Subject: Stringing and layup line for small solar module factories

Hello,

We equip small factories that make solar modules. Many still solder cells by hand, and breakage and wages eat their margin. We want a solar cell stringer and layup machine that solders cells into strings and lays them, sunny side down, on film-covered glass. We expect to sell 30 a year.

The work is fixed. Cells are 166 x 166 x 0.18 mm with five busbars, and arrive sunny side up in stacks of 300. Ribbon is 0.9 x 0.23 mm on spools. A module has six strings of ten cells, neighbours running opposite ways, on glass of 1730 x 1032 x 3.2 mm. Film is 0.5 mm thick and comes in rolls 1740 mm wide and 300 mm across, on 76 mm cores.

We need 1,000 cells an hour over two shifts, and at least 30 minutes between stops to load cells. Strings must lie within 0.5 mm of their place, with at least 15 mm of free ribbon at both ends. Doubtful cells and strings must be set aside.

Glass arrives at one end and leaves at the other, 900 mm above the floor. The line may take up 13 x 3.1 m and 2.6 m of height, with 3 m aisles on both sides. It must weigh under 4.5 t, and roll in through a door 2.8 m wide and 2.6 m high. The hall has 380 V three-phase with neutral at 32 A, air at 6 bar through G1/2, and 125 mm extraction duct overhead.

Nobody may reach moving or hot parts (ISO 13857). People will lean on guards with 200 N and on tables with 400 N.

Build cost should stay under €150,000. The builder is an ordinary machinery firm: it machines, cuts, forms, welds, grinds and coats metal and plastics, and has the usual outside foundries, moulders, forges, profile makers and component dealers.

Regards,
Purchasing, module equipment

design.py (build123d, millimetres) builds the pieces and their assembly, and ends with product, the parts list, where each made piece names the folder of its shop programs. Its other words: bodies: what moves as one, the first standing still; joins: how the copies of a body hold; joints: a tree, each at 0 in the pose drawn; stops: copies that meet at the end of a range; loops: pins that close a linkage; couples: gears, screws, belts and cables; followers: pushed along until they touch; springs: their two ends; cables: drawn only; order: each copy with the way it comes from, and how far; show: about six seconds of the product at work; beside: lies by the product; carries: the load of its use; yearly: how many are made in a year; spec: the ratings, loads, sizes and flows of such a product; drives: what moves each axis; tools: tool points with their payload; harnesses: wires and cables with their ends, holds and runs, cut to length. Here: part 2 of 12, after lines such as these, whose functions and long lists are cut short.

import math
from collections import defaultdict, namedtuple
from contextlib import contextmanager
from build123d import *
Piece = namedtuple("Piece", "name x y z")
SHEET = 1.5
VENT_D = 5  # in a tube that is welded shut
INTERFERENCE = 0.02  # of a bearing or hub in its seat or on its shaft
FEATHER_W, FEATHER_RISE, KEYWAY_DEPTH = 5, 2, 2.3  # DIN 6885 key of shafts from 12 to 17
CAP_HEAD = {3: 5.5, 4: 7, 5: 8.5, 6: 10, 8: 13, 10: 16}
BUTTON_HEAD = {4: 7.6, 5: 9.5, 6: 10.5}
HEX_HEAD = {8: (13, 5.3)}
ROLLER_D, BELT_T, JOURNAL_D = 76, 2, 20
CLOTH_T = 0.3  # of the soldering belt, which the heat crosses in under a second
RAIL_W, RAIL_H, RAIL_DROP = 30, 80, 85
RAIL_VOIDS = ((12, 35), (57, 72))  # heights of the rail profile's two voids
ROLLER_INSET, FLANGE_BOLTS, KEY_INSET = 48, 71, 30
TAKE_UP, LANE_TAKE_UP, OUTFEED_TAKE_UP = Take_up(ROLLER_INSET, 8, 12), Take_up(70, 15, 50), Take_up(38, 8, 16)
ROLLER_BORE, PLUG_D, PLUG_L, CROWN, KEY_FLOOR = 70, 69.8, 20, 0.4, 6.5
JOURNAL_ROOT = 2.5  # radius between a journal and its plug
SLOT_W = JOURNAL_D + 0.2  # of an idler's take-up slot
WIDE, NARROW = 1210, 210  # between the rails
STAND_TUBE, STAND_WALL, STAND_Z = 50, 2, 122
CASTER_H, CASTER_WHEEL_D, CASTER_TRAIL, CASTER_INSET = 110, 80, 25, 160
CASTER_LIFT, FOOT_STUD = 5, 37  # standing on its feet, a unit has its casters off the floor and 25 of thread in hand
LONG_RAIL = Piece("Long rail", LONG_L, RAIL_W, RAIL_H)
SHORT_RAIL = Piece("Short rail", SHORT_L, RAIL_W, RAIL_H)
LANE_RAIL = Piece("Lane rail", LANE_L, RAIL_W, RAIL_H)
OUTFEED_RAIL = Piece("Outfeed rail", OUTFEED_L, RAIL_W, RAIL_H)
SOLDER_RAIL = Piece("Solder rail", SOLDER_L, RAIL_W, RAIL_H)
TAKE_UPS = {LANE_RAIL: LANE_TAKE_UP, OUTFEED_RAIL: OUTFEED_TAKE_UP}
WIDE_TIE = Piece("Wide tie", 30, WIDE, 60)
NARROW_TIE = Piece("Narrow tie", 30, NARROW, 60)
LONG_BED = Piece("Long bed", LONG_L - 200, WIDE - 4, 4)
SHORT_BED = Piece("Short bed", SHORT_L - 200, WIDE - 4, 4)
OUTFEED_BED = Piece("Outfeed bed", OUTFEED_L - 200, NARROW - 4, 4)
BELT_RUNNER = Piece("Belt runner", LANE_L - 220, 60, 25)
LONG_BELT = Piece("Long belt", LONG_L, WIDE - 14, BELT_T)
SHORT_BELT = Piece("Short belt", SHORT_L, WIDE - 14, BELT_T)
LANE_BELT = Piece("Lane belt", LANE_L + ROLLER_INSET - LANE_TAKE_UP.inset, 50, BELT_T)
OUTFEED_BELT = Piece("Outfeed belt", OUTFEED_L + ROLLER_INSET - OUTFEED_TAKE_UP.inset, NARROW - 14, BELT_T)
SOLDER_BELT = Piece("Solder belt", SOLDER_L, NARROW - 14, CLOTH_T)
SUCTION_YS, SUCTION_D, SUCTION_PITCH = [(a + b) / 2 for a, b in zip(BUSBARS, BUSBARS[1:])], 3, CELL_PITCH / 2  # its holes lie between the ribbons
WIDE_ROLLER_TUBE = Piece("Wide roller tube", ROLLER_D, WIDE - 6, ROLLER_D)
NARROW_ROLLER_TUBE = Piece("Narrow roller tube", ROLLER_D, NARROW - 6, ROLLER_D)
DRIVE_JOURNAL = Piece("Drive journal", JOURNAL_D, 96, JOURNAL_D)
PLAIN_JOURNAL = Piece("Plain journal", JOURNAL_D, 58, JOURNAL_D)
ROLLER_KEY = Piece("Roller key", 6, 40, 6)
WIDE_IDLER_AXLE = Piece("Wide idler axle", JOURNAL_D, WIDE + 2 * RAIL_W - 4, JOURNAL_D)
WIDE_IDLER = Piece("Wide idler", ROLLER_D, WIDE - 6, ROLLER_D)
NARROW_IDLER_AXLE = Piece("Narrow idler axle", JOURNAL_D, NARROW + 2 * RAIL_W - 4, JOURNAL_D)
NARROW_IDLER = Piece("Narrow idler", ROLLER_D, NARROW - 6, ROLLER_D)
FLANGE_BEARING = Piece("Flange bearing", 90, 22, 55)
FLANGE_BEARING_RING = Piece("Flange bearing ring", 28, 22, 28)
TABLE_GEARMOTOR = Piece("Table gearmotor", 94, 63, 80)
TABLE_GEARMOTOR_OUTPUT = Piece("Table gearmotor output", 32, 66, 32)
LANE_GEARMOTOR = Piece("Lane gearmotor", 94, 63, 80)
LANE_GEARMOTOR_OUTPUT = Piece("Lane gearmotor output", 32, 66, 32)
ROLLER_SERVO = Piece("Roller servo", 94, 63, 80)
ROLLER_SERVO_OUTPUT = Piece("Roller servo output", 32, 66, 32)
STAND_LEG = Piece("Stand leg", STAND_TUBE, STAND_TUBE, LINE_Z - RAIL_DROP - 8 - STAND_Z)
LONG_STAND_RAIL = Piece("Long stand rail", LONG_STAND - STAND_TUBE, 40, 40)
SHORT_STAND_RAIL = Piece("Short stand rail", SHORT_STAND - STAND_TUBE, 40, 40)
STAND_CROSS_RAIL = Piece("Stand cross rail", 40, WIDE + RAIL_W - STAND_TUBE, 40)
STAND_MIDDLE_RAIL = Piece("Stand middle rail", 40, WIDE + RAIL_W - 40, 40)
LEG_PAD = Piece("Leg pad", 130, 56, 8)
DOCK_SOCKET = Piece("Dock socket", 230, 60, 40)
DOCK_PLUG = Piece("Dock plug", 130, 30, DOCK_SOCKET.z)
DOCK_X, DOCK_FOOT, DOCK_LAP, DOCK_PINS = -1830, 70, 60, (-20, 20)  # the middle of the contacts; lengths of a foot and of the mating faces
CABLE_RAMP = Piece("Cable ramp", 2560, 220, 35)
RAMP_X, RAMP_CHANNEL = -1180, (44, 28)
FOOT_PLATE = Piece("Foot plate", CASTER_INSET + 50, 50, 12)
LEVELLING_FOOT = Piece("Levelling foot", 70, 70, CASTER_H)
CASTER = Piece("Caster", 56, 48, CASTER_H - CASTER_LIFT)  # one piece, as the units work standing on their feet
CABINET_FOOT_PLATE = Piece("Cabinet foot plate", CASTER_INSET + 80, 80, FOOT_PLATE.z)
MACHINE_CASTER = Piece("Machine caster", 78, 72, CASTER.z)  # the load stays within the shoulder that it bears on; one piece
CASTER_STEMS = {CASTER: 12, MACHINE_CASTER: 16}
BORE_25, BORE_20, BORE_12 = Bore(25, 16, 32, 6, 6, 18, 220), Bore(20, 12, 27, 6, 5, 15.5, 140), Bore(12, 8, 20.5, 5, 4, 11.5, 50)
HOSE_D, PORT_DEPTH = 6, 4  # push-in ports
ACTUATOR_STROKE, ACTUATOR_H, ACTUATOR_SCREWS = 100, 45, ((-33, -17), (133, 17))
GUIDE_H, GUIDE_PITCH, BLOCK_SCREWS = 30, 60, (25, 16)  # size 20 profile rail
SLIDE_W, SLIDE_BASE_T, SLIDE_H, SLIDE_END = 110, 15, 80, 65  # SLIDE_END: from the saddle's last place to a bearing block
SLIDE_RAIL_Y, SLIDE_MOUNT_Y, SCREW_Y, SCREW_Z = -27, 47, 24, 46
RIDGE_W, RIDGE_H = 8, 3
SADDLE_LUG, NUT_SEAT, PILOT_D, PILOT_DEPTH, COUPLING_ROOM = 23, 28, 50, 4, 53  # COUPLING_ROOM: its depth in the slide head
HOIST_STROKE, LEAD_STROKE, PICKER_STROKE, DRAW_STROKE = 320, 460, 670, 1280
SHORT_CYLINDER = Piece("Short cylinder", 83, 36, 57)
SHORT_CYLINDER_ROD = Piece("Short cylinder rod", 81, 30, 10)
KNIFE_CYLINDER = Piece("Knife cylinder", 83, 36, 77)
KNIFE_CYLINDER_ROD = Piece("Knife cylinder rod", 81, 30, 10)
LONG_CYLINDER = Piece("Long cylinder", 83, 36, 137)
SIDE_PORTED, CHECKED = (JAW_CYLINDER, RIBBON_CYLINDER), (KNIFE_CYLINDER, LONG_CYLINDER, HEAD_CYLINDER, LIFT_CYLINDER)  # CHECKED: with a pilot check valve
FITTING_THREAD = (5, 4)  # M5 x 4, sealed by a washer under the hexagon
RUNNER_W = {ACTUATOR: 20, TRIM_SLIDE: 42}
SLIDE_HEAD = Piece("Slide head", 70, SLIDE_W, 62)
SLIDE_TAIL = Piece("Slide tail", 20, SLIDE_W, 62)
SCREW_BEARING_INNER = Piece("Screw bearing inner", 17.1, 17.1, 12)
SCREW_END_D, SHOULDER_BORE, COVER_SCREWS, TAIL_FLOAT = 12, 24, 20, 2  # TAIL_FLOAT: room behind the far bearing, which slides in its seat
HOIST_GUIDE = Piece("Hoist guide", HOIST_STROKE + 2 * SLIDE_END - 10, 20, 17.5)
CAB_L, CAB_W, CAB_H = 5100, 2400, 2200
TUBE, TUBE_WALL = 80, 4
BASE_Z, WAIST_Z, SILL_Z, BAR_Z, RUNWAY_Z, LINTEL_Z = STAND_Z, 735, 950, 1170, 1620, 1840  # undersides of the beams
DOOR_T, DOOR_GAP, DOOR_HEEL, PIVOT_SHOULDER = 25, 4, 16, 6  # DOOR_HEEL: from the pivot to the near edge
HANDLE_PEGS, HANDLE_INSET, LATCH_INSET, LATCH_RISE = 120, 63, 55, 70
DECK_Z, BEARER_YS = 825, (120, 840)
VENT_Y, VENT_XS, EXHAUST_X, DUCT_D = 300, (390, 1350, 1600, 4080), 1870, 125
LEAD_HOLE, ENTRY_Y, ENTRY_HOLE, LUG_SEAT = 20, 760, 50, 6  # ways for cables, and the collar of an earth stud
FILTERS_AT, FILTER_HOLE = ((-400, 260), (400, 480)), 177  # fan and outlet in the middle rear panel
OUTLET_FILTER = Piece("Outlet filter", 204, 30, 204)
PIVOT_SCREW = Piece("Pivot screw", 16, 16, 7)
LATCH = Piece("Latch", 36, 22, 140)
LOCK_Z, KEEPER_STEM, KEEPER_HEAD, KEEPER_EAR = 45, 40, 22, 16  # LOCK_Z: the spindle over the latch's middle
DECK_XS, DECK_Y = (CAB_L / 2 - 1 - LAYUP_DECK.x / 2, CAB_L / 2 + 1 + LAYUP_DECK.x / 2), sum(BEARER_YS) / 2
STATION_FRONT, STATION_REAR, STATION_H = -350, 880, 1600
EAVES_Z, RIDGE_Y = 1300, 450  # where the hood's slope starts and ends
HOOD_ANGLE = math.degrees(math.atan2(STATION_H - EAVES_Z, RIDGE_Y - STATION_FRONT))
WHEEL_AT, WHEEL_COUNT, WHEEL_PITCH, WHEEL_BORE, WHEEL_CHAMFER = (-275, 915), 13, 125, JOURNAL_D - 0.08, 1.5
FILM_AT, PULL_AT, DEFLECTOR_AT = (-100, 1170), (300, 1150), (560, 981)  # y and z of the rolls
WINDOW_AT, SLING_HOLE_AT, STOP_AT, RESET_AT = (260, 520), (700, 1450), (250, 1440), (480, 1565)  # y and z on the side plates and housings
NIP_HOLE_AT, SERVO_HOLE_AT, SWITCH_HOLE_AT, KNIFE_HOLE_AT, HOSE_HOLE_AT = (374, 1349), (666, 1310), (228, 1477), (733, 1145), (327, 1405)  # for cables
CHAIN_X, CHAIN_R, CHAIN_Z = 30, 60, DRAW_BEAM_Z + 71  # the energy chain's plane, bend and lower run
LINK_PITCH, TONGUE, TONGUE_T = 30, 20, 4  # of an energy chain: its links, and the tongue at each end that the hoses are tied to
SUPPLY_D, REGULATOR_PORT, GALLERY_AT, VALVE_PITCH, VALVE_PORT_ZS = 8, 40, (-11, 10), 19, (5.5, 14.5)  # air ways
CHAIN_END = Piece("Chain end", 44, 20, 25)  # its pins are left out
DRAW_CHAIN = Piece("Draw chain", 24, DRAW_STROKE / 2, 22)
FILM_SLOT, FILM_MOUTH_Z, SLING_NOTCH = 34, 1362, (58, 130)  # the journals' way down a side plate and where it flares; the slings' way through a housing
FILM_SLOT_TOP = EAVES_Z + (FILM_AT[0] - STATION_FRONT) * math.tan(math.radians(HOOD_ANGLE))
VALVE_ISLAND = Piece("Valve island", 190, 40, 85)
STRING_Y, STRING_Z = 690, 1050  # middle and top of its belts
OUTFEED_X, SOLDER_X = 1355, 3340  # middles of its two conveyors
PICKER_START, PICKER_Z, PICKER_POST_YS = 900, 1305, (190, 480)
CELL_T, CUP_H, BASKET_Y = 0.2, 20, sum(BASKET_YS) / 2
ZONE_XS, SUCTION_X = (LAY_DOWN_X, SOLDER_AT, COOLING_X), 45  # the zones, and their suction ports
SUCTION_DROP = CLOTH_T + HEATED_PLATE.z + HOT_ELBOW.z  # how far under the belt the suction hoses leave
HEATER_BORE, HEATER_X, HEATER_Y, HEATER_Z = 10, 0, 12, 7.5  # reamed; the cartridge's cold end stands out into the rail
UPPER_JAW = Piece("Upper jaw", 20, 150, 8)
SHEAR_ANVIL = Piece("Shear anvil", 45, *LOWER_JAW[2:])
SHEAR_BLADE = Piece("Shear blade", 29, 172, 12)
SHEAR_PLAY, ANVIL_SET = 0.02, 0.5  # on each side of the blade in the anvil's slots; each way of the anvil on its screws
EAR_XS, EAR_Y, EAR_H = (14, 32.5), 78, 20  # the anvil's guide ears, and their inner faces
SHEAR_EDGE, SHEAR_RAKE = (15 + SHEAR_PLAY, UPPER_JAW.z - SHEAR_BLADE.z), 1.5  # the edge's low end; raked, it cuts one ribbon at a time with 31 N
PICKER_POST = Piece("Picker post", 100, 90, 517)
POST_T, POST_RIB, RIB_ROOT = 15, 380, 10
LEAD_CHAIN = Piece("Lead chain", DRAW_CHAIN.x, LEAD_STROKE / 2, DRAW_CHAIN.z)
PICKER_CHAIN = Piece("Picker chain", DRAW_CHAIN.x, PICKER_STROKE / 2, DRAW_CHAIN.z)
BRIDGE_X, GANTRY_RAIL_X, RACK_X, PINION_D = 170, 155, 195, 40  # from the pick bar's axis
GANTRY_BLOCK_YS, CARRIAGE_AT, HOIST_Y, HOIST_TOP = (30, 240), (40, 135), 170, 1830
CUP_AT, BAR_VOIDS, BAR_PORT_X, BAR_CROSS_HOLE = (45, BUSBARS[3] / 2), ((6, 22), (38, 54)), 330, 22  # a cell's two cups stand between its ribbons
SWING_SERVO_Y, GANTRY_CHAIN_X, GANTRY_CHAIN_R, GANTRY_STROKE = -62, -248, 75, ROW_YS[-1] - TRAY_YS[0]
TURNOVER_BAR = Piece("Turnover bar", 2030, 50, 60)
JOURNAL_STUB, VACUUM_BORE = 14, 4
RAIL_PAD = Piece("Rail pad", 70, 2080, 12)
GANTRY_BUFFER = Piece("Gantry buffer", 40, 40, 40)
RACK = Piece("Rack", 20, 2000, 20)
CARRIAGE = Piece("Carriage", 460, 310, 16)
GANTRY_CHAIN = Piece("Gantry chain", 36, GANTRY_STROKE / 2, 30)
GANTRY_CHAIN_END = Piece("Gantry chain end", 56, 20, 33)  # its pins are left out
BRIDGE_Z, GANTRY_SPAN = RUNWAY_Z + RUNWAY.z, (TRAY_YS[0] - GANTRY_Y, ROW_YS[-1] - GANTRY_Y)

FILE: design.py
GANTRY_RAIL_Z, RAIL_PAD_Y = BRIDGE_Z + TUBE + RAIL_PAD.z, sum(GANTRY_SPAN) / 2 + CARRIAGE_AT[1]
CARRIAGE_Z = GANTRY_RAIL_Z + GUIDE_H
CHAIN_TRAY_Z = CARRIAGE_Z - GANTRY_CHAIN_END.z - 2 * GANTRY_CHAIN_R - 4
BUFFER_YS = [end + CARRIAGE_AT[1] + out * (CARRIAGE.y / 2 + GANTRY_BUFFER.z) for end, out in zip(GANTRY_SPAN, (-1, 1))]
PINION_X = RACK_X + (RACK.x + PINION_D) / 2
TURNOVER_Z = STRING_Z + CELL_T + CUP_H + TURNOVER_BAR.z / 2
CARRIER_Y = -(NARROW + LONG_CYLINDER.y) / 2 - RAIL_W  # from the bar's axis to its lift cylinders
CARRIER_Z = STRING_Z + 31 - TURNOVER_Z

# Electrics and air, behind the middle pair of lower doors
PANEL_Y, PANEL_Z = BEARER_YS[1] - TUBE / 2, 215  # the mounting plate's back and lower edge
DIN_ZS, DIN_SHOULDER = (370, 630), 0.7  # heights of the rails; a unit's depth at its terminals, as a share of the whole
MOUNTING_PLATE = Piece("Mounting plate", 1380, 3, WAIST_Z + TUBE - 5 - PANEL_Z)
TOP_HAT_RAIL = Piece("Top hat rail", 1160, 7.5, 35)
TERMINAL_STRIP = Piece("Terminal strip", 200, 48, 60)
BREAKER = Piece("Breaker", 54, 72, 84)
CONTACTOR = Piece("Contactor", 45, 90, 80)
SAFETY_RELAY = Piece("Safety relay", 23, 114, 100)
POWER_SUPPLY = Piece("Power supply", 63, 114, 125)
CIRCUIT_PROTECTOR = Piece("Circuit protector", 54, 80, 90)
CONTROLLER = Piece("Controller", 200, 100, 100)
HEAT_RELAY = Piece("Heat relay", 120, 120, 100)
SERVO_DRIVE = Piece("Servo drive", 150, 170, 180)
ACTUATOR_DRIVE = Piece("Actuator drive", 120, 110, 140)
INVERTER = Piece("Inverter", 72, 130, 145)
MAIN_DUCT = Piece("Main duct", 880, 60, 80)
TOP_DUCT = Piece("Top duct", 420, MAIN_DUCT.y, 40)
DUCT_START, DUCT_LEVELS, FINGER_PITCH, BREAKOUT_W = 1910, (515, 725), 20, 48  # left end and middles of the two ducts
END_CLAMP = Piece("End clamp", 10, 36, 50)
BOARD_CARRIER = Piece("Board carrier", 160, 14, 84)
INPUT_BOARD = Piece("Input board", 150, 80, 1.6)
VACUUM_ISLAND = Piece("Vacuum island", 247, *VALVE_ISLAND[2:])
TIE_MOUNT = Piece("Tie mount", 14, 14, 6)
BOARD_SCREWS, FIELD_XS, BOARD_EDGE = ((-69, 0), (69, 0)), (-54, -18, 18, 54), 7  # the sensors' terminal blocks, and their pins' distance from the edge
BOARD_CORNER, OUTPUT_NETS = 2, ("+24V", "0V", *(f"OUT{k}" for k in range(1, 9)))
ISLANDS_AT, GAP_Y, POST_WEB = ((3459.5, 400), (1559.5, 380)), 897, ("-Y", POST_T - PICKER_POST.y / 2)  # GAP_Y: between the decks and the glass lane
PANEL_HOLES = ((2500, 712), (2700, 712))  # x and z of the ways for the signal cables
DECK_HOLES = (((216, 330), (1166, 330), (1560, 230), (2416, 330), (2460, 500)),
              ((2684, 330), (3460, 250), (3560, 490), (3660, 389), (3990, 560), (4080, 330), (5000, 420), (5000, 560)))  # for cables and slings

# Energy chains: moving bracket, bend radius, travel, and how far the bracket stands from the end of its travel at the bend
Chain = namedtuple("Chain", "bracket radius travel away")
CHAINS = {DRAW_CHAIN: Chain(CHAIN_END, CHAIN_R, DRAW_STROKE, DRAW_STROKE), LEAD_CHAIN: Chain(CHAIN_END, CHAIN_R, LEAD_STROKE, 0),
          PICKER_CHAIN: Chain(CHAIN_END, CHAIN_R, PICKER_STROKE, PICKER_START - STRING_Y), GANTRY_CHAIN: Chain(GANTRY_CHAIN_END, GANTRY_CHAIN_R, GANTRY_STROKE, GANTRY_SPAN[1])}


# -------------------- Features --------------------


WAY = {"+X": Vector(1, 0, 0), "-X": Vector(-1, 0, 0), "+Y": Vector(0, 1, 0), "-Y": Vector(0, -1, 0), "+Z": Vector(0, 0, 1), "-Z": Vector(0, 0, -1)}
CUT = Mode.SUBTRACT


def pm(half, middle=0):
    return middle - half, middle + half


def row(count, pitch, middle=0):
    return [middle + pitch * (k - (count - 1) / 2) for k in range(count)]


def grid(us, vs):
    us, vs = ([k] if isinstance(k, (int, float)) else k for k in (us, vs))
    return [(u, v) for u in us for v in vs]


def spot(axis, level, u, v):
    """The point at that level along an axis; u and v are the other two coordinates in the order x, y, z."""
    return Vector({"X": (level, u, v), "Y": (u, level, v), "Z": (u, v, level)}[axis])


def across(axis, level):
    return {"X": Plane.YZ.offset(level), "Y": Plane.XZ.offset(-level), "Z": Plane.XY.offset(level)}[axis]


def block(xs, ys, zs, mode=Mode.ADD):
    with Locations((xs[0], ys[0], zs[0])):
        Box(xs[1] - xs[0], ys[1] - ys[0], zs[1] - zs[0], align=Align.MIN, mode=mode)


def slab(size):
    block(pm(size.x / 2), pm(size.y / 2), (0, size.z))


def rod(d, axis, span, spots=((0, 0),), mode=Mode.ADD):
    with BuildSketch(across(axis, span[0])) as sketch:
        with Locations(*spots):
            Circle(d / 2)
    extrude(sketch.sketch, span[1] - span[0], dir=WAY["+" + axis], mode=mode)


def bore(d, axis, span, spots=((0, 0),)):
    rod(d, axis, span, spots, CUT)


def sleeve(outer, inner, axis, span):
    rod(outer, axis, span)
    bore(inner, axis, span)


def hexagon(flats, axis, span, mode=Mode.ADD):
    with BuildSketch(across(axis, span[0])) as sketch:
        RegularPolygon(flats / 2, 6, major_radius=False)
    extrude(sketch.sketch, span[1] - span[0], dir=WAY["+" + axis], mode=mode)


def pad(wide, high, radius, axis, span, spots=((0, 0),), mode=Mode.ADD):
    with BuildSketch(across(axis, span[0])) as sketch:
        with Locations(*spots):
            RectangleRounded(wide, high, radius)
    extrude(sketch.sketch, span[1] - span[0], dir=WAY["+" + axis], mode=mode)


def pocket(wide, high, radius, axis, span, spots=((0, 0),)):
    pad(wide, high, radius, axis, span, spots, CUT)


def prism(outline, axis, span, mode=Mode.ADD):
    """An outline of corners (u, v) or (u, v, radius), drawn along an axis."""
    with BuildSketch(across(axis, span[0])) as sketch:
        with BuildLine():
            Polyline([corner[:2] for corner in outline], close=True)
        make_face()
        for corner in outline:
            if corner[2:]:
                fillet(sketch.vertices().sort_by_distance((*corner[:2], 0))[0], corner[2])
    extrude(sketch.sketch, span[1] - span[0], dir=WAY["+" + axis], mode=mode)


def lengthwise(size):
    """A bar's axis, its span along it, its section's width and height, and the section's middle."""
    if size.z >= max(size.x, size.y):
        return "Z", (0, size.z), size.x, size.y, 0
    if size.x >= size.y:
        return "X", pm(size.x / 2), size.y, size.z, size.z / 2
    return "Y", pm(size.y / 2), size.x, size.z, size.z / 2


def box_tube(size, wall, radius=None):
    """Hollow section: cold-formed steel has corners of two walls' radius, an extrusion sharper ones."""
    axis, span, wide, high, middle = lengthwise(size)
    pad(wide, high, radius or 2 * wall, axis, span, [(0, middle)])
    pocket(wide - 2 * wall, high - 2 * wall, radius or wall, axis, span, [(0, middle)])


def vented_tube(size, wall):
    """Steel tube that welding shuts at both ends, with a vent in its underside or its inner face."""
    box_tube(size, wall)
    if lengthwise(size)[0] == "Z":
        bore(VENT_D, "Y", (0, size.y), [(0, 40)])
    else:
        bore(VENT_D, "Z", (0, size.z / 2))


def turned(outline, axis="Y"):
    """A closed outline of corners (radius, level) or (radius, level, rounding), revolved about y or z."""
    with BuildSketch(Plane.XY if axis == "Y" else Plane.XZ) as sketch:
        with BuildLine():
            Polyline([corner[:2] for corner in outline], close=True)
        make_face()
        for corner in outline:
            if corner[2:]:
                fillet(sketch.vertices().sort_by_distance((*corner[:2], 0))[0], corner[2])
    revolve(sketch.sketch, Axis.Y if axis == "Y" else Axis.Z)


def extrusion(size, voids=None, groove_inset=12):
    """Aluminium profile: a solid web for screws, a void above and below it, and two grooves in each flank."""
    axis, span, wide, high, middle = lengthwise(size)
    pad(wide, high, 2, axis, span, [(0, middle)])
    for low, top in voids or ((8, middle - 8), (middle + 8, high - 8)):
        pocket(wide - 12, top - low, 2, axis, span, [(0, (low + top) / 2)])
    pocket(3, 6, 0.5, axis, span, grid(pm(wide / 2), pm(high / 2 - groove_inset, middle)))


def folded(line, thick, axis, span):
    """Bent sheet of one section. The metal lies to the left of the line; bends have an inside radius of one thickness."""
    points = [Vector(*p) for p in line]
    runs = [(b - a).normalized() for a, b in zip(points, points[1:])]
    near, far = [], []
    for point, before, after in zip(points, [runs[0], *runs], [*runs, runs[-1]]):
        mitre = point + WAY["+Z"].cross(before + after) * (thick / (1 + before.dot(after)))
        turn = before.cross(after).Z
        radii = [(), ()] if abs(turn) < 1e-6 else [(2 * thick,), (thick,)][::1 if turn > 0 else -1]
        near.append((point.X, point.Y, *radii[0]))
        far.append((mitre.X, mitre.Y, *radii[1]))
    prism(near + far[::-1], axis, span)


def pan(outline, axis, depth, thick=SHEET, bare=None):
    """A sheet at level 0 with a flange folded up along each edge of its anticlockwise outline, and relieved corners.
    The edge numbered "bare" has none."""
    corners = [spot(axis, 0, *p) for p in outline]
    normal, up, radius = across(axis, 0).z_dir, WAY["+" + axis] * math.copysign(1, depth), 2 * thick
    runs = [(b - a).normalized() for a, b in zip(corners, corners[1:] + corners[:1])]
    flat = [p + normal.cross(a + b) * (radius / (1 + a.dot(b))) for p, a, b in zip(corners, runs[-1:] + runs, runs)]
    extrude(Face(Wire.make_polygon(flat)), thick, dir=up)
    for k, (start, end, run) in enumerate(zip(flat, flat[1:] + flat[:1], runs)):
        if k == bare:
            continue
        out, relief = run.cross(normal), 0.5
        with BuildSketch(Plane(start + run * relief, x_dir=out, z_dir=out.cross(up))) as flange:
            with BuildLine():
                CenterArc((0, radius), radius, -90, 90)
                Polyline((radius, radius), (radius, abs(depth)), (thick, abs(depth)), (thick, radius))
                CenterArc((0, radius), thick, -90, 90)
                Line((0, thick), (0, 0))
            make_face()
        extrude(flange.sketch, (end - start).length - 2 * relief, dir=run)


def oblong(us, vs):
    return [(us[0], vs[0]), (us[1], vs[0]), (us[1], vs[1]), (us[0], vs[1])]


def screw_holes(piece):
    """The clearance holes, counterbores, countersinks and tapped holes of the screws that the layout puts into a piece."""
    cutters = []
    for kind, d, mouth, way, depth in HOLES[piece.name]:
        plane = Plane(mouth, z_dir=way)
        cutters.append(Solid.make_cone(d / 2, d / 2 - depth, depth, plane) if kind == "countersink" else Solid.make_cylinder(d / 2, depth, plane))
    add(cutters, mode=CUT)


def make_screw(head, d, length):
    """Socket screw, hanging from the face that bears on the work."""
    with BuildPart() as part:
        rod(d, "Z", (-length, 0))
        top = {"Cap": d, "Button": 0.55 * d, "Flat": 0}[head]
        if head == "Cap":
            rod(CAP_HEAD[d], "Z", (0, top))
        elif head == "Button":
            Cone(BUTTON_HEAD[d] / 2, 0.5 * d, top, align=(Align.CENTER, Align.CENTER, Align.MIN))
        else:
            Cone(d / 2, 1.12 * d, 0.62 * d, align=(Align.CENTER, Align.CENTER, Align.MAX))
        hexagon(0.8 * d if head == "Cap" else 0.6 * d, "Z", (top - 0.4 * d, top), CUT)
    return part.part


def make_bolt(d, length):
    """Hexagon screw, threaded up to its head."""
    with BuildPart() as part:
        flats, high = HEX_HEAD[d]
        rod(d, "Z", (-length, 0))
        hexagon(flats, "Z", (0, high))
    return part.part


def shoulder_screw(shoulder):
    rod(8, "Z", (-9, 0))
    rod(9.96, "Z", (0, shoulder))
    rod(PIVOT_SCREW.x, "Z", (shoulder, shoulder + PIVOT_SCREW.z))
    hexagon(5, "Z", (shoulder + 3, shoulder + PIVOT_SCREW.z), CUT)


def caster_fork(size):
    """Stem, swivel, fork and axle, drawn stem down. Gives the axle's place."""
    axle = (CASTER_TRAIL, size.z - CASTER_WHEEL_D / 2)
    prism([(-24, 16), (28, 16), (axle[0] + 14, axle[1] + 12, 8), (axle[0] - 12, axle[1] + 12, 8)], "Y", pm(size.y / 2))
    block(pm(60), pm(size.y / 2 - 5), (22, size.z), CUT)
    rod(size.x, "Z", (0, 16))
    rod(CASTER_STEMS[size], "Z", (-FOOT_PLATE.z, 0))
    rod(CASTER_STEMS[size], "Y", pm(size.y / 2 + 3), [axle])
    return axle


def take_up_slot(rail):
    """The ends of the slot for the idler's axle."""
    inset, back, out = TAKE_UPS.get(rail, TAKE_UP)
    return inset - out - (rail.x + SLOT_W) / 2, inset + back - (rail.x - SLOT_W) / 2


def conveyor_rail(size, belt_t=BELT_T):
    """Side rail, with a hole for the drive journal at one end and a take-up slot for the idler's axle at the other."""
    extrusion(size, RAIL_VOIDS)
    (start, end), height = take_up_slot(size), RAIL_DROP - belt_t - ROLLER_D / 2
    bore(JOURNAL_D + 8, "Y", pm(RAIL_W / 2), [(size.x / 2 - ROLLER_INSET, height)])
    pocket(end - start, SLOT_W, 6, "Y", pm(RAIL_W / 2), [((start + end) / 2, height)])


def belt_loop(size):
    with BuildSketch(Plane.XZ) as loop:
        SlotCenterToCenter(size.x - 2 * ROLLER_INSET, ROLLER_D + 2 * size.z)
        SlotCenterToCenter(size.x - 2 * ROLLER_INSET, ROLLER_D, mode=CUT)
    extrude(loop.sketch, size.y / 2, both=True)


def idler_shell(size):
    """Tube between two bearing cups."""
    sleeve(size.x, JOURNAL_D + 0.1, "Y", pm(size.y / 2))
    bore(size.x - 4, "Y", pm(size.y / 2 - 20))


def roller_end(size):
    """Plug for the roller's tube, with a journal toward -y and a lead-in at each end."""
    shaft, plug = JOURNAL_D / 2, PLUG_D / 2
    turned([(0, -size.y), (shaft - 1, -size.y), (shaft, 2 - size.y), (shaft, 0, JOURNAL_ROOT), (plug, 0), (plug, PLUG_L - 1), (plug - 1, PLUG_L), (0, PLUG_L)])


def key_seat(size):
    pocket(ROLLER_KEY.x, ROLLER_KEY.y, 2.9, "Z", (KEY_FLOOR, JOURNAL_D / 2), [(0, KEY_INSET - size.y)])


def feather(shaft_d, axis, span):
    """The parallel key that a bought shaft comes with, on its +x side."""
    prism(oblong((0, shaft_d / 2 + FEATHER_RISE), pm(FEATHER_W / 2)), axis, span)


def keyed_bore(d, axis, span):
    bore(d, axis, span)
    prism(oblong((0, d / 2 + KEYWAY_DEPTH), pm(FEATHER_W / 2)), axis, span, CUT)


def crowned(size):
    """Outside of a drive roller: its outer quarters taper, so that the belt tracks to the middle."""
    return [(size.x / 2 - CROWN, -size.y / 2), (size.x / 2, -size.y / 4), (size.x / 2, size.y / 4), (size.x / 2 - CROWN, size.y / 2)]


def hollow_gearbox(size):
    pad(size.x, size.z, 10, "Y", (-size.y, 0))
    rod(50, "Y", (-size.y - 3, -size.y))
    bore(32.1, "Y", (-size.y - 3, 0))
    bore(50.1, "Y", (-42.05, -21.95))


def hollow_output(size):
    rod(50, "Y", (-42, -22))
    sleeve(size.x, JOURNAL_D, "Y", (-size.y, -1))
    block(pm(3), (-size.y, 0), (0, 12.8), CUT)


def angle_bracket(size, thick, rib=0, root=0):
    """Foot on the underside and web on the +y side, with a rib between them if it is tall; "root" is the radius in their corner."""
    front, back = pm(size.y / 2)
    prism([(front, 0), (back, 0), (back, size.z), (back - thick, size.z), (back - thick, thick, root)[:2 + bool(root)], (front, thick)], "X", pm(size.x / 2))
    if rib:
        prism([(front, thick), (back - thick, thick), (back - thick, rib)], "X", pm(size.x / 2))
        pocket(size.x, size.z, RIB_ROOT, "Y", (front - 1, back - thick), grid(pm((size.x + thick) / 2), thick + size.z / 2))


def port_levels(stroke):
    """Of a cylinder: the port that pushes the rod out, and the one that draws it in."""
    return -18 - stroke, -12


def side_port_y(kind):
    """A side port passes in front of the guide bore."""
    return -kind.guide_d / 2 - 3


def air_way(reach, at):
    """A passage along x, with a push-in port for the supply hose at each end."""
    bore(5, "X", pm(reach), [at])
    for face in pm(reach):
        bore(SUPPLY_D + 0.2, "X", pm(PORT_DEPTH, face), [at])


def chain_runs(size):
    """Lengths of an energy chain's fixed and moving run, as drawn."""
    return LINK_PITCH + (CHAINS[size].travel - CHAINS[size].away) / 2, LINK_PITCH + CHAINS[size].away / 2


def energy_chain(size):
    """Links with split crossbars, bent about the x axis toward +y; the lower run ends in the fixed bracket. One piece."""
    (lower, upper), bend = chain_runs(size), CHAINS[size].radius
    inner, outer = pm(size.z / 2, bend)
    for wide, near, far, mode in ((size.x, inner, outer, Mode.ADD), (size.x - 3, inner + 1.5, outer - 1.5, CUT), (11, bend, outer + 1, CUT)):
        with BuildSketch(Plane.YZ) as side:
            with BuildLine():
                Polyline((0, -near), (-lower, -near), (-lower, -far), (0, -far))
                Polyline((0, near), (-upper, near), (-upper, far), (0, far))
                CenterArc((0, 0), near, -90, 180)
                CenterArc((0, 0), far, -90, 180)
            make_face()
        extrude(side.sketch, wide / 2, both=True, mode=mode)
    for length, z in ((lower, -bend), (upper, bend)):
        pocket(size.x - 4, LINK_PITCH / 2, 1, "Z", pm(size.z, z), grid(0, row(int(length // LINK_PITCH), LINK_PITCH, -length / 2)))
    block((-size.x / 2, CHAINS[size].bracket.x / 2), (-lower, CHAIN_END.y - lower), (-outer, 3 - outer))
    block(pm(5), (-lower - TONGUE, 5 - lower), (1.5 - outer, TONGUE_T - outer))
    screw_holes(size)


def chain_bracket(size, links):
    """Straddles the last link of an energy chain, which ends at y = 0."""
    block(pm(size.x / 2), (0, size.y), (-links.z / 2, size.z - links.z / 2))
    block(pm(links.x / 2 + 0.1), (0, size.y), pm(links.z / 2 + 0.1), CUT)
    block(pm(5), (-TONGUE, 0), (links.z / 2 - TONGUE_T, links.z / 2 + 1))
    screw_holes(size)


def valve_xs(size):
    return row(int(size.x / VALVE_PITCH) - 2, VALVE_PITCH)


def manifold(size):
    """A supply gallery from end to end, and two outlets under each valve on the +y side."""
    block(pm(size.x / 2), pm(size.y / 2), (0, 20))
    pad(16, size.y - 4, 2, "Z", (20, size.z), grid(valve_xs(size), 0))
    air_way(size.x / 2, GALLERY_AT)
    bore(HOSE_D + 0.2, "Y", (size.y / 2 - PORT_DEPTH, size.y / 2), grid(valve_xs(size), VALVE_PORT_ZS))
    screw_holes(size)


def sensor_barrel(size):
    rod(size.x, "Z", pm(size.z / 2))
    hexagon(17, "Z", (0, 4))


def vacuum_bar(size):
    """The lower void leads the vacuum to the cups, which are screwed into it."""
    pad(size.y, size.z, 2, "X", pm(size.x / 2), [(0, size.z / 2)])
    for low, top in BAR_VOIDS:
        pocket(size.y - 10, top - low, 2, "X", pm(size.x / 2), [(0, (low + top) / 2)])


def cylinder_case(size, kind, stroke):
    """Block with the barrel between two guide bores; the rod leaves at z = 0, and a port leads to each end of the barrel:
    in the -y face, or in the -x face where jaws meet. A pilot check valve on the front traps the air under a load that could fall."""
    pad(size.x, size.y, 3, "Z", (-size.z, 0))
    if size in CHECKED:
        pad(16, 24, 2, "Y", (-size.y / 2 - 10, -size.y / 2), [(size.x / 2 - 12, -16)])
    bore(kind.guide_d + 0.1, "Z", (-size.z, 0), grid(pm(kind.guide_x), 0))
    bore(kind.d + 0.1, "Z", (-20 - stroke, -10))
    bore(kind.d / 2 + 0.1, "Z", (-10, 0))
    axis, face, across_it = ("X", -size.x / 2, side_port_y(kind)) if size in SIDE_PORTED else ("Y", -size.y / 2, 0)
    bore(HOSE_D + 0.2, axis, (face, face + PORT_DEPTH), grid(across_it, port_levels(stroke)))
    bore(3, axis, (face, 0), grid(across_it, port_levels(stroke)))


def cylinder_rod(size, kind, stroke):
    """Tool plate, with its face at z = 0, guide rods, rod and piston."""
    foot = -size.z - kind.gap - 20 - stroke
    pad(size.x, size.y, 3, "Z", (-size.z, 0))
    rod(kind.guide_d, "Z", (foot, -size.z), grid(pm(kind.guide_x), 0))
    rod(kind.d / 2, "Z", (foot, -size.z))
    rod(kind.d, "Z", (foot, foot + 10))


def actuator_case(size, table, socket):
    """Guide body and motor; the table's travel starts at x = 0."""
    tail, reach = socket[0], table.x / 2 - 5
    block((tail + 110, tail + size.x), pm(size.y / 2), (0, size.z))
    pad(42, 42, 4, "X", (tail, tail + 110), [socket[1:]])
    block((-reach, ACTUATOR_STROKE + reach), pm(RUNNER_W[size] / 2 + 0.05), (15, size.z), CUT)
    screw_holes(size)


def actuator_slider(size, case):
    """Table, and the runner in the guide body."""
    block(pm(size.x / 2), pm(size.y / 2), (case.z + 0.1, ACTUATOR_H))
    block(pm(size.x / 2 - 5), pm(RUNNER_W[case] / 2), (15, case.z + 0.1))
    screw_holes(size)


def flanged_nut(size):
    """Ball nut, its flange ending at x = 0."""
    pad(size.y, size.z, 14, "X", (-10, 0))
    rod(NUT_SEAT - 0.04, "X", (0, size.x - 10))
    bore(16.1, "X", (-10, size.x))
    screw_holes(size)


def fitting_body(size, top):
    """Stud, hexagon and barrel of a hose fitting, bored up to its outlet."""
    rod(FITTING_THREAD[0], "Z", (-FITTING_THREAD[1], 0))
    hexagon(size.x, "Z", (0, 7))
    rod(size.x - 0.5, "Z", (7, top))
    bore(2.5, "Z", (-FITTING_THREAD[1], size.z))


def rail_holes(size):
    """The hoist's rail, under the overhung pick head, has the standard pitch."""
    pitch = GUIDE_PITCH if size is HOIST_GUIDE else 2 * GUIDE_PITCH
    return row(int((size.x - 20) // pitch) + 1, pitch)


def guide_rail(size):
    slab(size)
    pocket(4, 4, 1, "X", pm(size.x / 2), grid(pm(size.y / 2), 10))


def ball_screw(size):
    """Rolled shaft from x = 0, with both ends turned for the bearings and a thread for the lock nut."""
    rod(size.y, "X", (0, size.x))
    rod(SCREW_END_D, "X", (-38, size.x + SCREW_BEARING_INNER.z))


def bearing_seat(face, depth, d):
    """Seat for a bearing in a slide's end block."""
    bore(d, "X", sorted((face, face + depth)), [(SCREW_Y, SCREW_Z - SLIDE_BASE_T)])
    bore(SHOULDER_BORE, "X", pm(40), [(SCREW_Y, SCREW_Z - SLIDE_BASE_T)])


def slide_ridge(size):
    """Spans in x and y of the ridge on a slide's base: the rail lies against its flank, and the end blocks against its ends."""
    flank = SLIDE_RAIL_Y + HOIST_GUIDE.y / 2
    return (SLIDE_HEAD.x - size.x / 2, size.x / 2 - SLIDE_TAIL.x), (flank, flank + RIDGE_W)


def slide_base(size):
    slab(size)
    block(*slide_ridge(size), (size.z, size.z + RIDGE_H))


def door_pan(size):
    """Door with its pivot at x = 0, its middle height at z = 0 and its face at y = 0."""
    pan(oblong((-DOOR_HEEL, size.x - DOOR_HEEL), pm(size.z / 2)), "Y", size.y)
    bore(10.3, "Z", pm(size.z / 2), [(0, size.y / 2)])


def lower_door(size, rise=0):
    door_pan(size)
    pocket(LATCH.x - 8, LATCH.z - 8, 3, "Y", (0, SHEET), [(size.x - DOOR_HEEL - LATCH_INSET, rise)])


def keeper(size):
    """A tee that hangs by two ears from the beam over the doors."""
    head, stem, ear, under = size.x / 2, KEEPER_STEM / 2, KEEPER_STEM / 2 + KEEPER_EAR, size.z - KEEPER_EAR
    side = [(head, 0, 5), (head, KEEPER_HEAD, 5), (stem, KEEPER_HEAD, 5), (stem, under, 2), (ear, under), (ear, size.z)]
    prism(side + [(-x, *rest) for x, *rest in reversed(side)], "Y", pm(size.y / 2))
    screw_holes(size)


def roof_sheet(size, bay, duct_xs):
    slab(size)
    bore(DUCT_D - 4, "Z", (0, size.z), [(x - (bay + 0.5) * CAB_L / 3, VENT_Y - CAB_W / 2) for x in duct_xs])


def floor_sheet(size):
    """An outer bay's floor: the line cables enter through the left one, the plant's air hose through the right one."""
    slab(size)
    bore(ENTRY_HOLE, "Z", (0, size.z), [(0, ENTRY_Y - CAB_W / 2)])


def filter_housing():
    """Louvred cover on the face y = 0, and a body with two catches behind the panel."""
    pad(OUTLET_FILTER.x, OUTLET_FILTER.z, 6, "Y", (-6, 0))
    pad(FILTER_HOLE - 0.2, FILTER_HOLE - 0.2, 3, "Y", (0, OUTLET_FILTER.y - 6))
    block(pm(FILTER_HOLE / 2 + 0.6), (SHEET, SHEET + 3), pm(20))
    pocket(160, 8, 2, "Y", (-6, OUTLET_FILTER.y - 6), grid(0, row(11, 14)))


def deck_plate(size, k):
    slab(size)
    bore(50, "Z", (0, size.z), [(x - DECK_XS[k], y - DECK_Y) for x, y in DECK_HOLES[k]])


def station_outline(bottom):
    return [(STATION_FRONT, bottom), (STATION_REAR, bottom), (STATION_REAR, STATION_H), (RIDGE_Y, STATION_H), (STATION_FRONT, EAVES_Z)]


def side_plate(size):
    """Drawn in the station's y and z."""
    prism(station_outline(STAND_Z), "X", pm(size.x / 2))
    pocket(900, 520, 60, "X", pm(size.x), [WINDOW_AT])
    flank = [(FILM_SLOT / 2, FILM_AT[1] - 20, 12), (FILM_SLOT / 2, FILM_MOUTH_Z), (FILM_SLOT / 2 + 40, FILM_MOUTH_Z + 80)]
    prism([(FILM_AT[0] + side * y, *rest) for side in (1, -1) for y, *rest in flank[::side]], "X", pm(size.x), CUT)
    bore(JOURNAL_D + 4, "X", pm(size.x), [WHEEL_AT, PULL_AT])
    bore(50, "X", pm(size.x), [SLING_HOLE_AT])
    bore(LEAD_HOLE + 10, "X", pm(size.x), [NIP_HOLE_AT])


def sling_notch(edge):
    """In the sloping flange of a housing, from its free edge."""
    with BuildSketch(Plane(Location((edge, FILM_AT[0], FILM_SLOT_TOP), (HOOD_ANGLE, 0, 0)))) as notch:
        RectangleRounded(2 * SLING_NOTCH[0], SLING_NOTCH[1], 8)
    extrude(notch.sketch, 2 * SHEET, both=True, mode=CUT)


def ribbon_arm(size, rear, relieved=True):
    """Upright plate across the belt, relieved between its feet so that the ribbons pass; "rear" is the outline of its seat."""
    relief = [(-82, 0), (-76, 3, 8), (76, 3, 8), (82, 0)] if relieved else []
    prism([(-105, 0), *relief, (105, 0), (120, 14, 8), *rear, (120, 44, 8), (100, size.z), (-105, size.z)], "X", pm(size.x / 2))


def corner_notches(xs, radius):
    """Outlines that narrow a piece to the width of the ribbon jaws."""
    return [[(*corner, radius) for corner in oblong(xs, pm(20, y))] for y in pm(UPPER_JAW.y / 2 + 20)]


def anvil_openings():
    """Outlines of the slot that the shear blade runs in, whose one flank is the cutting face, and of the way to it between the ears."""
    edge, thick = SHEAR_ANVIL.x / 2, SHEAR_BLADE.x - 10 - SHEAR_EDGE[0]
    return [[(*corner, 0.5) for corner in oblong(xs, pm(half))] for xs, half in (((edge, edge + thick + 2 * SHEAR_PLAY), SHEAR_BLADE.y / 2 + 2), ((edge + 1, EAR_XS[1] + 10), EAR_Y))]


def anvil_ears():
    for ys in zip((-SHEAR_ANVIL.y / 2, EAR_Y), (-EAR_Y, SHEAR_ANVIL.y / 2)):
        block(EAR_XS, ys, (0, EAR_H))


def zone_plate(size):
    """Suction grooves under the belt, a port below them, and a reamed bore for the cartridge heater."""
    slab(size)
    pocket(size.x - 20, 6, 2.9, "Z", (size.z - 2, size.z), grid(0, SUCTION_YS))
    pocket(6, 104, 2.9, "Z", (size.z - 2, size.z), [(-SUCTION_X, 0)])
    bore(VACUUM_BORE, "Z", (0, size.z), [(-SUCTION_X, 0)])
    bore(HEATER_BORE, "Y", pm(size.y / 2), [(HEATER_X, HEATER_Z)])


def turnover_carrier(size):
    front, low, high = CARRIER_Y - 15, *pm(size.z / 2)
    prism([(front, CARRIER_Z), (front + 40, CARRIER_Z, 11), (front + 60, low), (front + size.y, low, 6), (front + size.y, high, 6), (front + 60, high), (front, CARRIER_Z + 25)], "X", pm(size.x / 2))
    block(pm(25), (front, front + 30), (CARRIER_Z, CARRIER_Z + 12))


def din_case(size):
    """A case with its back at y = 0 and a foot that snaps behind the lips of a 35 mm top-hat rail (EN 60715)."""
    block(pm(size.x / 2), (-size.y, 2.5), pm(size.z / 2))
    block(pm(size.x), (0, 1), pm(17.5), CUT)
    block(pm(size.x), (1, 2.5), pm(17), CUT)
    for z in pm(size.z / 2):
        block(pm(size.x), (-size.y, -DIN_SHOULDER * size.y), pm(0.2 * size.z, z), CUT)


def clamp_screws(size, count, pitch):
    """Ways for a screwdriver in both shoulders of a case on a rail."""
    wide = min(0.6 * pitch, 8)
    with Locations(*[(x, -DIN_SHOULDER * size.y, z) for x, z in grid(row(count, pitch), pm(0.4 * size.z))]):
        Box(wide, 8, wide, mode=CUT)


def front_recess(size, wide, high, depth, spots):
    """Displays, lamps and cooling slots in the front of a case on a rail."""
    with Locations(*[(x, -size.y, z) for x, z in spots]):
        Box(wide, 2 * depth, high, mode=CUT)


def drive_case(size, channels):
    """Power unit on a rail: a display for each channel, over the slots of its heat sink."""
    din_case(size)
    pitch = size.x / channels
    front_recess(size, 0.7 * pitch, 0.1 * size.z, 1, grid(row(channels, pitch), 0.2 * size.z))
    front_recess(size, 4, 0.35 * size.z, 10, grid(row(size.x // 12, 11), -0.08 * size.z))


def slotted_duct(size):
    """Back, lid and two rows of fingers, which are broken out where a bundle leaves."""
    slab(size)
    block(pm(size.x / 2), pm(size.y / 2 - SHEET), (SHEET, size.z - SHEET), CUT)
    with Locations(*grid(row(size.x // FINGER_PITCH - 1, FINGER_PITCH), 0)):
        Box(8, size.y - 6, 2 * size.z, mode=CUT)
    with Locations(*[(FINGER_PITCH * slot - size.x / 2, 0, z) for slot, z in BREAKOUTS[size]]):
        Box(BREAKOUT_W, size.y - 6, 4 * SHEET, mode=CUT)


def top_hat(size):
    """35 mm rail (EN 60715) with its back at y = 0."""
    prism([(0, -13.5), (0, 13.5), (-6.5, 13.5), (-6.5, 17.5), (-7.5, 17.5), (-7.5, 12.5), (-1, 12.5), (-1, -12.5), (-7.5, -12.5), (-7.5, -17.5), (-6.5, -17.5), (-6.5, -13.5)], "X", pm(size.x / 2))


# -------------------- Pieces --------------------


def make_long_rail():
    """Side rail of the loading table and the station's belt."""
    with BuildPart() as part:
        conveyor_rail(LONG_RAIL)
        screw_holes(LONG_RAIL)
    return part.part


def make_short_rail():
    """Side rail of the transfer table."""
    with BuildPart() as part:
        conveyor_rail(SHORT_RAIL)
        screw_holes(SHORT_RAIL)
    return part.part


def make_lane_rail():
    """Side rail of the glass lane through the cabinet."""
    with BuildPart() as part:
        conveyor_rail(LANE_RAIL)
        screw_holes(LANE_RAIL)
    return part.part


def make_outfeed_rail():
    """Side rail of the string outfeed."""
    with BuildPart() as part:
        conveyor_rail(OUTFEED_RAIL)
        screw_holes(OUTFEED_RAIL)
    return part.part

def make_solder_rail():
    """Side rail of the soldering belt."""
    with BuildPart() as part:
        conveyor_rail(SOLDER_RAIL, CLOTH_T)
        for x in ZONE_XS:  # for the heater and the suction hose
            bore(18, "Y", pm(RAIL_W / 2), [(SOLDER_X - x, RAIL_H - 11)])
            bore(2 * HOSE_D, "Y", pm(RAIL_W / 2), [(SOLDER_X - x - SUCTION_X, RAIL_DROP - SUCTION_DROP)])
        screw_holes(SOLDER_RAIL)
    return part.part


def make_wide_tie():
    """Cross tie between the rails of a glass conveyor."""
    with BuildPart() as part:
        extrusion(WIDE_TIE)
        screw_holes(WIDE_TIE)
    return part.part


def make_narrow_tie():
    """Cross tie between the rails of a string conveyor."""
    with BuildPart() as part:
        extrusion(NARROW_TIE)
        screw_holes(NARROW_TIE)
    return part.part


def make_long_bed():
    """Slider bed under the belt."""
    with BuildPart() as part:
        slab(LONG_BED)
        screw_holes(LONG_BED)
    return part.part


def make_short_bed():
    """Slider bed under the belt."""
    with BuildPart() as part:
        slab(SHORT_BED)
        screw_holes(SHORT_BED)
    return part.part


def make_outfeed_bed():
    """Slider bed under the belt."""
    with BuildPart() as part:
        slab(OUTFEED_BED)
        screw_holes(OUTFEED_BED)
    return part.part


def make_belt_runner():
    """Its two lips guide one of the two narrow belts of the glass lane."""
    with BuildPart() as part:
        box_tube(BELT_RUNNER, 4, 1)
        for y in pm(27):
            block(pm(BELT_RUNNER.x / 2), pm(1.5, y), (BELT_RUNNER.z, BELT_RUNNER.z + 1.5))
        screw_holes(BELT_RUNNER)
    return part.part


def make_long_belt():
    """Spliced belt."""
    with BuildPart() as part:
        belt_loop(LONG_BELT)
    return part.part


def make_short_belt():
    """Spliced belt."""
    with BuildPart() as part:
        belt_loop(SHORT_BELT)
    return part.part


def make_lane_belt():
    """Spliced belt."""
    with BuildPart() as part:
        belt_loop(LANE_BELT)
    return part.part


def make_outfeed_belt():
    """Spliced belt."""
    with BuildPart() as part:
        belt_loop(OUTFEED_BELT)
    return part.part


def make_solder_belt():
    """Spliced belt; four rows of holes run over the suction grooves of the plates."""
    with BuildPart() as part:
        belt_loop(SOLDER_BELT)
        count = math.ceil((SOLDER_BELT.x - 2 * ROLLER_INSET) / SUCTION_PITCH)
        bore(SUCTION_D, "Z", pm(ROLLER_D), grid(row(count, SUCTION_PITCH), SUCTION_YS))
    return part.part


def make_wide_roller_tube():
    """Shell of a glass conveyor's drive roller."""
    with BuildPart() as part:
        turned([*crowned(WIDE_ROLLER_TUBE), *grid(ROLLER_BORE / 2, pm(-WIDE_ROLLER_TUBE.y / 2))])
    return part.part


def make_narrow_roller_tube():
    """Shell of a string conveyor's drive roller."""
    with BuildPart() as part:
        turned([*crowned(NARROW_ROLLER_TUBE), *grid(ROLLER_BORE / 2, pm(-NARROW_ROLLER_TUBE.y / 2))])
    return part.part


def make_drive_journal():
    """Keyed end of a drive roller, welded into the tube."""
    with BuildPart() as part:
        roller_end(DRIVE_JOURNAL)
        key_seat(DRIVE_JOURNAL)
    return part.part


def make_plain_journal():
    """Bearing end of a drive roller, welded into the tube."""
    with BuildPart() as part:
        roller_end(PLAIN_JOURNAL)
    return part.part


def make_roller_key():
    """Key between journal and hollow shaft."""
    with BuildPart() as part:
        pad(ROLLER_KEY.x, ROLLER_KEY.y, 2.9, "Z", (0, ROLLER_KEY.z))
    return part.part


def make_wide_idler_axle():
    """Dead axle."""
    with BuildPart() as part:
        rod(WIDE_IDLER_AXLE.x, "Y", pm(WIDE_IDLER_AXLE.y / 2))
        screw_holes(WIDE_IDLER_AXLE)
    return part.part


def make_wide_idler():
    """Shell."""
    with BuildPart() as part:
        idler_shell(WIDE_IDLER)
    return part.part


def make_narrow_idler_axle():
    """Dead axle."""
    with BuildPart() as part:
        rod(NARROW_IDLER_AXLE.x, "Y", pm(NARROW_IDLER_AXLE.y / 2))
        screw_holes(NARROW_IDLER_AXLE)
    return part.part


def make_narrow_idler():
    """Shell."""
    with BuildPart() as part:
        idler_shell(NARROW_IDLER)
    return part.part


def make_flange_bearing():
    """Housing and outer ring, on the face y = 0."""
    with BuildPart() as part:
        prism([(-FLANGE_BEARING.x / 2, -8, 6), (0, -30, 26), (FLANGE_BEARING.x / 2, -8, 6), (FLANGE_BEARING.x / 2, 8, 6), (0, 30, 26), (-FLANGE_BEARING.x / 2, 8, 6)], "Y", (0, 8))
        rod(50, "Y", (8, 16))
        bore(28.1, "Y", (0, 16))
        screw_holes(FLANGE_BEARING)
    return part.part


def make_flange_bearing_ring():
    """Inner ring with its locking collar."""
    with BuildPart() as part:
        sleeve(FLANGE_BEARING_RING.x, JOURNAL_D - INTERFERENCE, "Y", (1, FLANGE_BEARING_RING.y))
    return part.part


def make_table_gearmotor():
    """Gearbox with its motor hanging under it."""
    with BuildPart() as part:
        hollow_gearbox(TABLE_GEARMOTOR)
        pad(60, 56, 8, "Z", (-56, -TABLE_GEARMOTOR.z / 2), [(0, -34)])
        rod(88, "Z", (-170, -56), [(0, -34)])
        rod(80, "Z", (-195, -170), [(0, -34)])
        pad(50, 60, 5, "Y", (-98, -70), [(0, -105)])
        screw_holes(TABLE_GEARMOTOR)
    return part.part


def make_table_gearmotor_output():
    """Hollow shaft."""
    with BuildPart() as part:
        hollow_output(TABLE_GEARMOTOR_OUTPUT)
    return part.part


def make_lane_gearmotor():
    """Gearbox with its motor along the rail."""
    with BuildPart() as part:
        hollow_gearbox(LANE_GEARMOTOR)
        pad(50, 60, 8, "X", (-62, -LANE_GEARMOTOR.x / 2), [(-37, 0)])
        rod(84, "X", (-200, -62), [(-45, 0)])
        screw_holes(LANE_GEARMOTOR)
    return part.part


def make_lane_gearmotor_output():
    """Hollow shaft."""
    with BuildPart() as part:
        hollow_output(LANE_GEARMOTOR_OUTPUT)
    return part.part


def make_roller_servo():
    """Gearbox with its servo along the rail."""
    with BuildPart() as part:
        hollow_gearbox(ROLLER_SERVO)
        pad(60, 60, 6, "X", (-175, -ROLLER_SERVO.x / 2), [(-32, 0)])
        block((-165, -125), (-44, -20), (30, 44))
        screw_holes(ROLLER_SERVO)
    return part.part


def make_roller_servo_output():
    """Hollow shaft."""
    with BuildPart() as part:
        hollow_output(ROLLER_SERVO_OUTPUT)
    return part.part


def make_stand_leg():
    """Leg of a table."""
    with BuildPart() as part:
        vented_tube(STAND_LEG, STAND_WALL)
        screw_holes(STAND_LEG)
    return part.part


def make_long_stand_rail():
    """Rail between the legs of the loading table."""
    with BuildPart() as part:
        vented_tube(LONG_STAND_RAIL, STAND_WALL)
    return part.part


def make_short_stand_rail():
    """Rail between the legs of the transfer table."""
    with BuildPart() as part:
        vented_tube(SHORT_STAND_RAIL, STAND_WALL)
    return part.part


def make_stand_cross_rail():
    """Rail across the end of a stand."""
    with BuildPart() as part:
        vented_tube(STAND_CROSS_RAIL, STAND_WALL)
    return part.part


def make_stand_middle_rail():
    """Rail across the middle of a stand."""
    with BuildPart() as part:
        vented_tube(STAND_MIDDLE_RAIL, STAND_WALL)
    return part.part


def make_leg_pad():
    """Seat of a conveyor rail on a leg."""
    with BuildPart() as part:
        pad(LEG_PAD.x, LEG_PAD.y, 4, "Z", (0, LEG_PAD.z))
        screw_holes(LEG_PAD)
    return part.part


def make_foot_plate():
    """Tapped for a levelling foot and a caster."""
    with BuildPart() as part:
        pad(FOOT_PLATE.x, FOOT_PLATE.y, 4, "Z", (0, FOOT_PLATE.z))
        screw_holes(FOOT_PLATE)
    return part.part


def make_dock_socket():
    """On the station's conveyor; its shrouded contacts float, and take the plug as the transfer table is wheeled into line. The origin is under the middle of its face."""
    with BuildPart() as part:
        foot = DOCK_LAP / 2 - DOCK_SOCKET.x
        block((foot, DOCK_LAP / 2), (DOCK_PLUG.y - DOCK_SOCKET.y, 0), (0, DOCK_SOCKET.z))
        block((foot, foot + DOCK_FOOT), (0, DOCK_PLUG.y), (0, DOCK_SOCKET.z))
        bore(8.4, "Y", (-22, 0), grid(DOCK_PINS, DOCK_SOCKET.z / 2))
        screw_holes(DOCK_SOCKET)
    return part.part


def make_dock_plug():
    """On the transfer table, with two guide pins."""
    with BuildPart() as part:
        block((-DOCK_LAP / 2, DOCK_PLUG.x - DOCK_LAP / 2), (0, DOCK_PLUG.y), (0, DOCK_PLUG.z))
        rod(8, "Y", (-20, 0), grid(DOCK_PINS, DOCK_PLUG.z / 2))
        chamfer(part.edges().group_by(Axis.Y)[0], 3)
        screw_holes(DOCK_PLUG)
    return part.part


def make_cable_ramp():
    """Lies on the floor from under the film station to under the cabinet; its lid is drawn shut."""
    with BuildPart() as part:
        half, top = CABLE_RAMP.y / 2, RAMP_CHANNEL[0] / 2 + 8
        prism([(-half, 0), (half, 0), (half, 3), (top, CABLE_RAMP.z), (-top, CABLE_RAMP.z), (-half, 3)], "X", pm(CABLE_RAMP.x / 2))
        block(pm(CABLE_RAMP.x / 2), pm(RAMP_CHANNEL[0] / 2), (2, 2 + RAMP_CHANNEL[1]), CUT)
    return part.part


def make_cabinet_foot_plate():
    """Tapped for a levelling foot and a machine caster."""
    with BuildPart() as part:
        pad(CABINET_FOOT_PLATE.x, CABINET_FOOT_PLATE.y, 8, "Z", (0, CABINET_FOOT_PLATE.z))
        screw_holes(CABINET_FOOT_PLATE)
    return part.part


def make_levelling_foot():
    """Drawn stud down, as a screw."""
    with BuildPart() as part:
        rod(12, "Z", (-FOOT_STUD, LEVELLING_FOOT.z - 18))
        hexagon(18, "Z", (0, 10))
        hexagon(18, "Z", (LEVELLING_FOOT.z - 28, LEVELLING_FOOT.z - 18))
        with Locations((0, 0, LEVELLING_FOOT.z - 12)):
            Cone(12, LEVELLING_FOOT.x / 2, 12)
        rod(LEVELLING_FOOT.x, "Z", (LEVELLING_FOOT.z - 6, LEVELLING_FOOT.z))
    return part.part


def make_caster():
    """Carries a table or the film station while it is wheeled."""
    with BuildPart() as part:
        axle = caster_fork(CASTER)
        with BuildPart() as wheel:
            rod(CASTER_WHEEL_D, "Y", pm(CASTER.y / 2 - 6), [axle])
            fillet(wheel.edges().filter_by(GeomType.CIRCLE), 5)
    return part.part


def make_machine_caster():
    """Carries the cabinet while it is wheeled; any four bear its weight."""
    with BuildPart() as part:
        axle = caster_fork(MACHINE_CASTER)
        with BuildPart() as wheel:
            rod(CASTER_WHEEL_D, "Y", pm(MACHINE_CASTER.y / 2 - 6), [axle])
            fillet(wheel.edges().filter_by(GeomType.CIRCLE), 5)
    return part.part


def make_short_cylinder():
    """Case."""
    with BuildPart() as part:
        cylinder_case(SHORT_CYLINDER, BORE_20, 20)
        screw_holes(SHORT_CYLINDER)
    return part.part


def make_short_cylinder_rod():
    """Moving part."""
    with BuildPart() as part:
        cylinder_rod(SHORT_CYLINDER_ROD, BORE_20, 20)
        screw_holes(SHORT_CYLINDER_ROD)
    return part.part


def make_knife_cylinder():
    """Case."""
    with BuildPart() as part:
        cylinder_case(KNIFE_CYLINDER, BORE_20, 40)
        screw_holes(KNIFE_CYLINDER)
    return part.part


def make_knife_cylinder_rod():
    """Moving part."""
    with BuildPart() as part:
        cylinder_rod(KNIFE_CYLINDER_ROD, BORE_20, 40)
        screw_holes(KNIFE_CYLINDER_ROD)
    return part.part
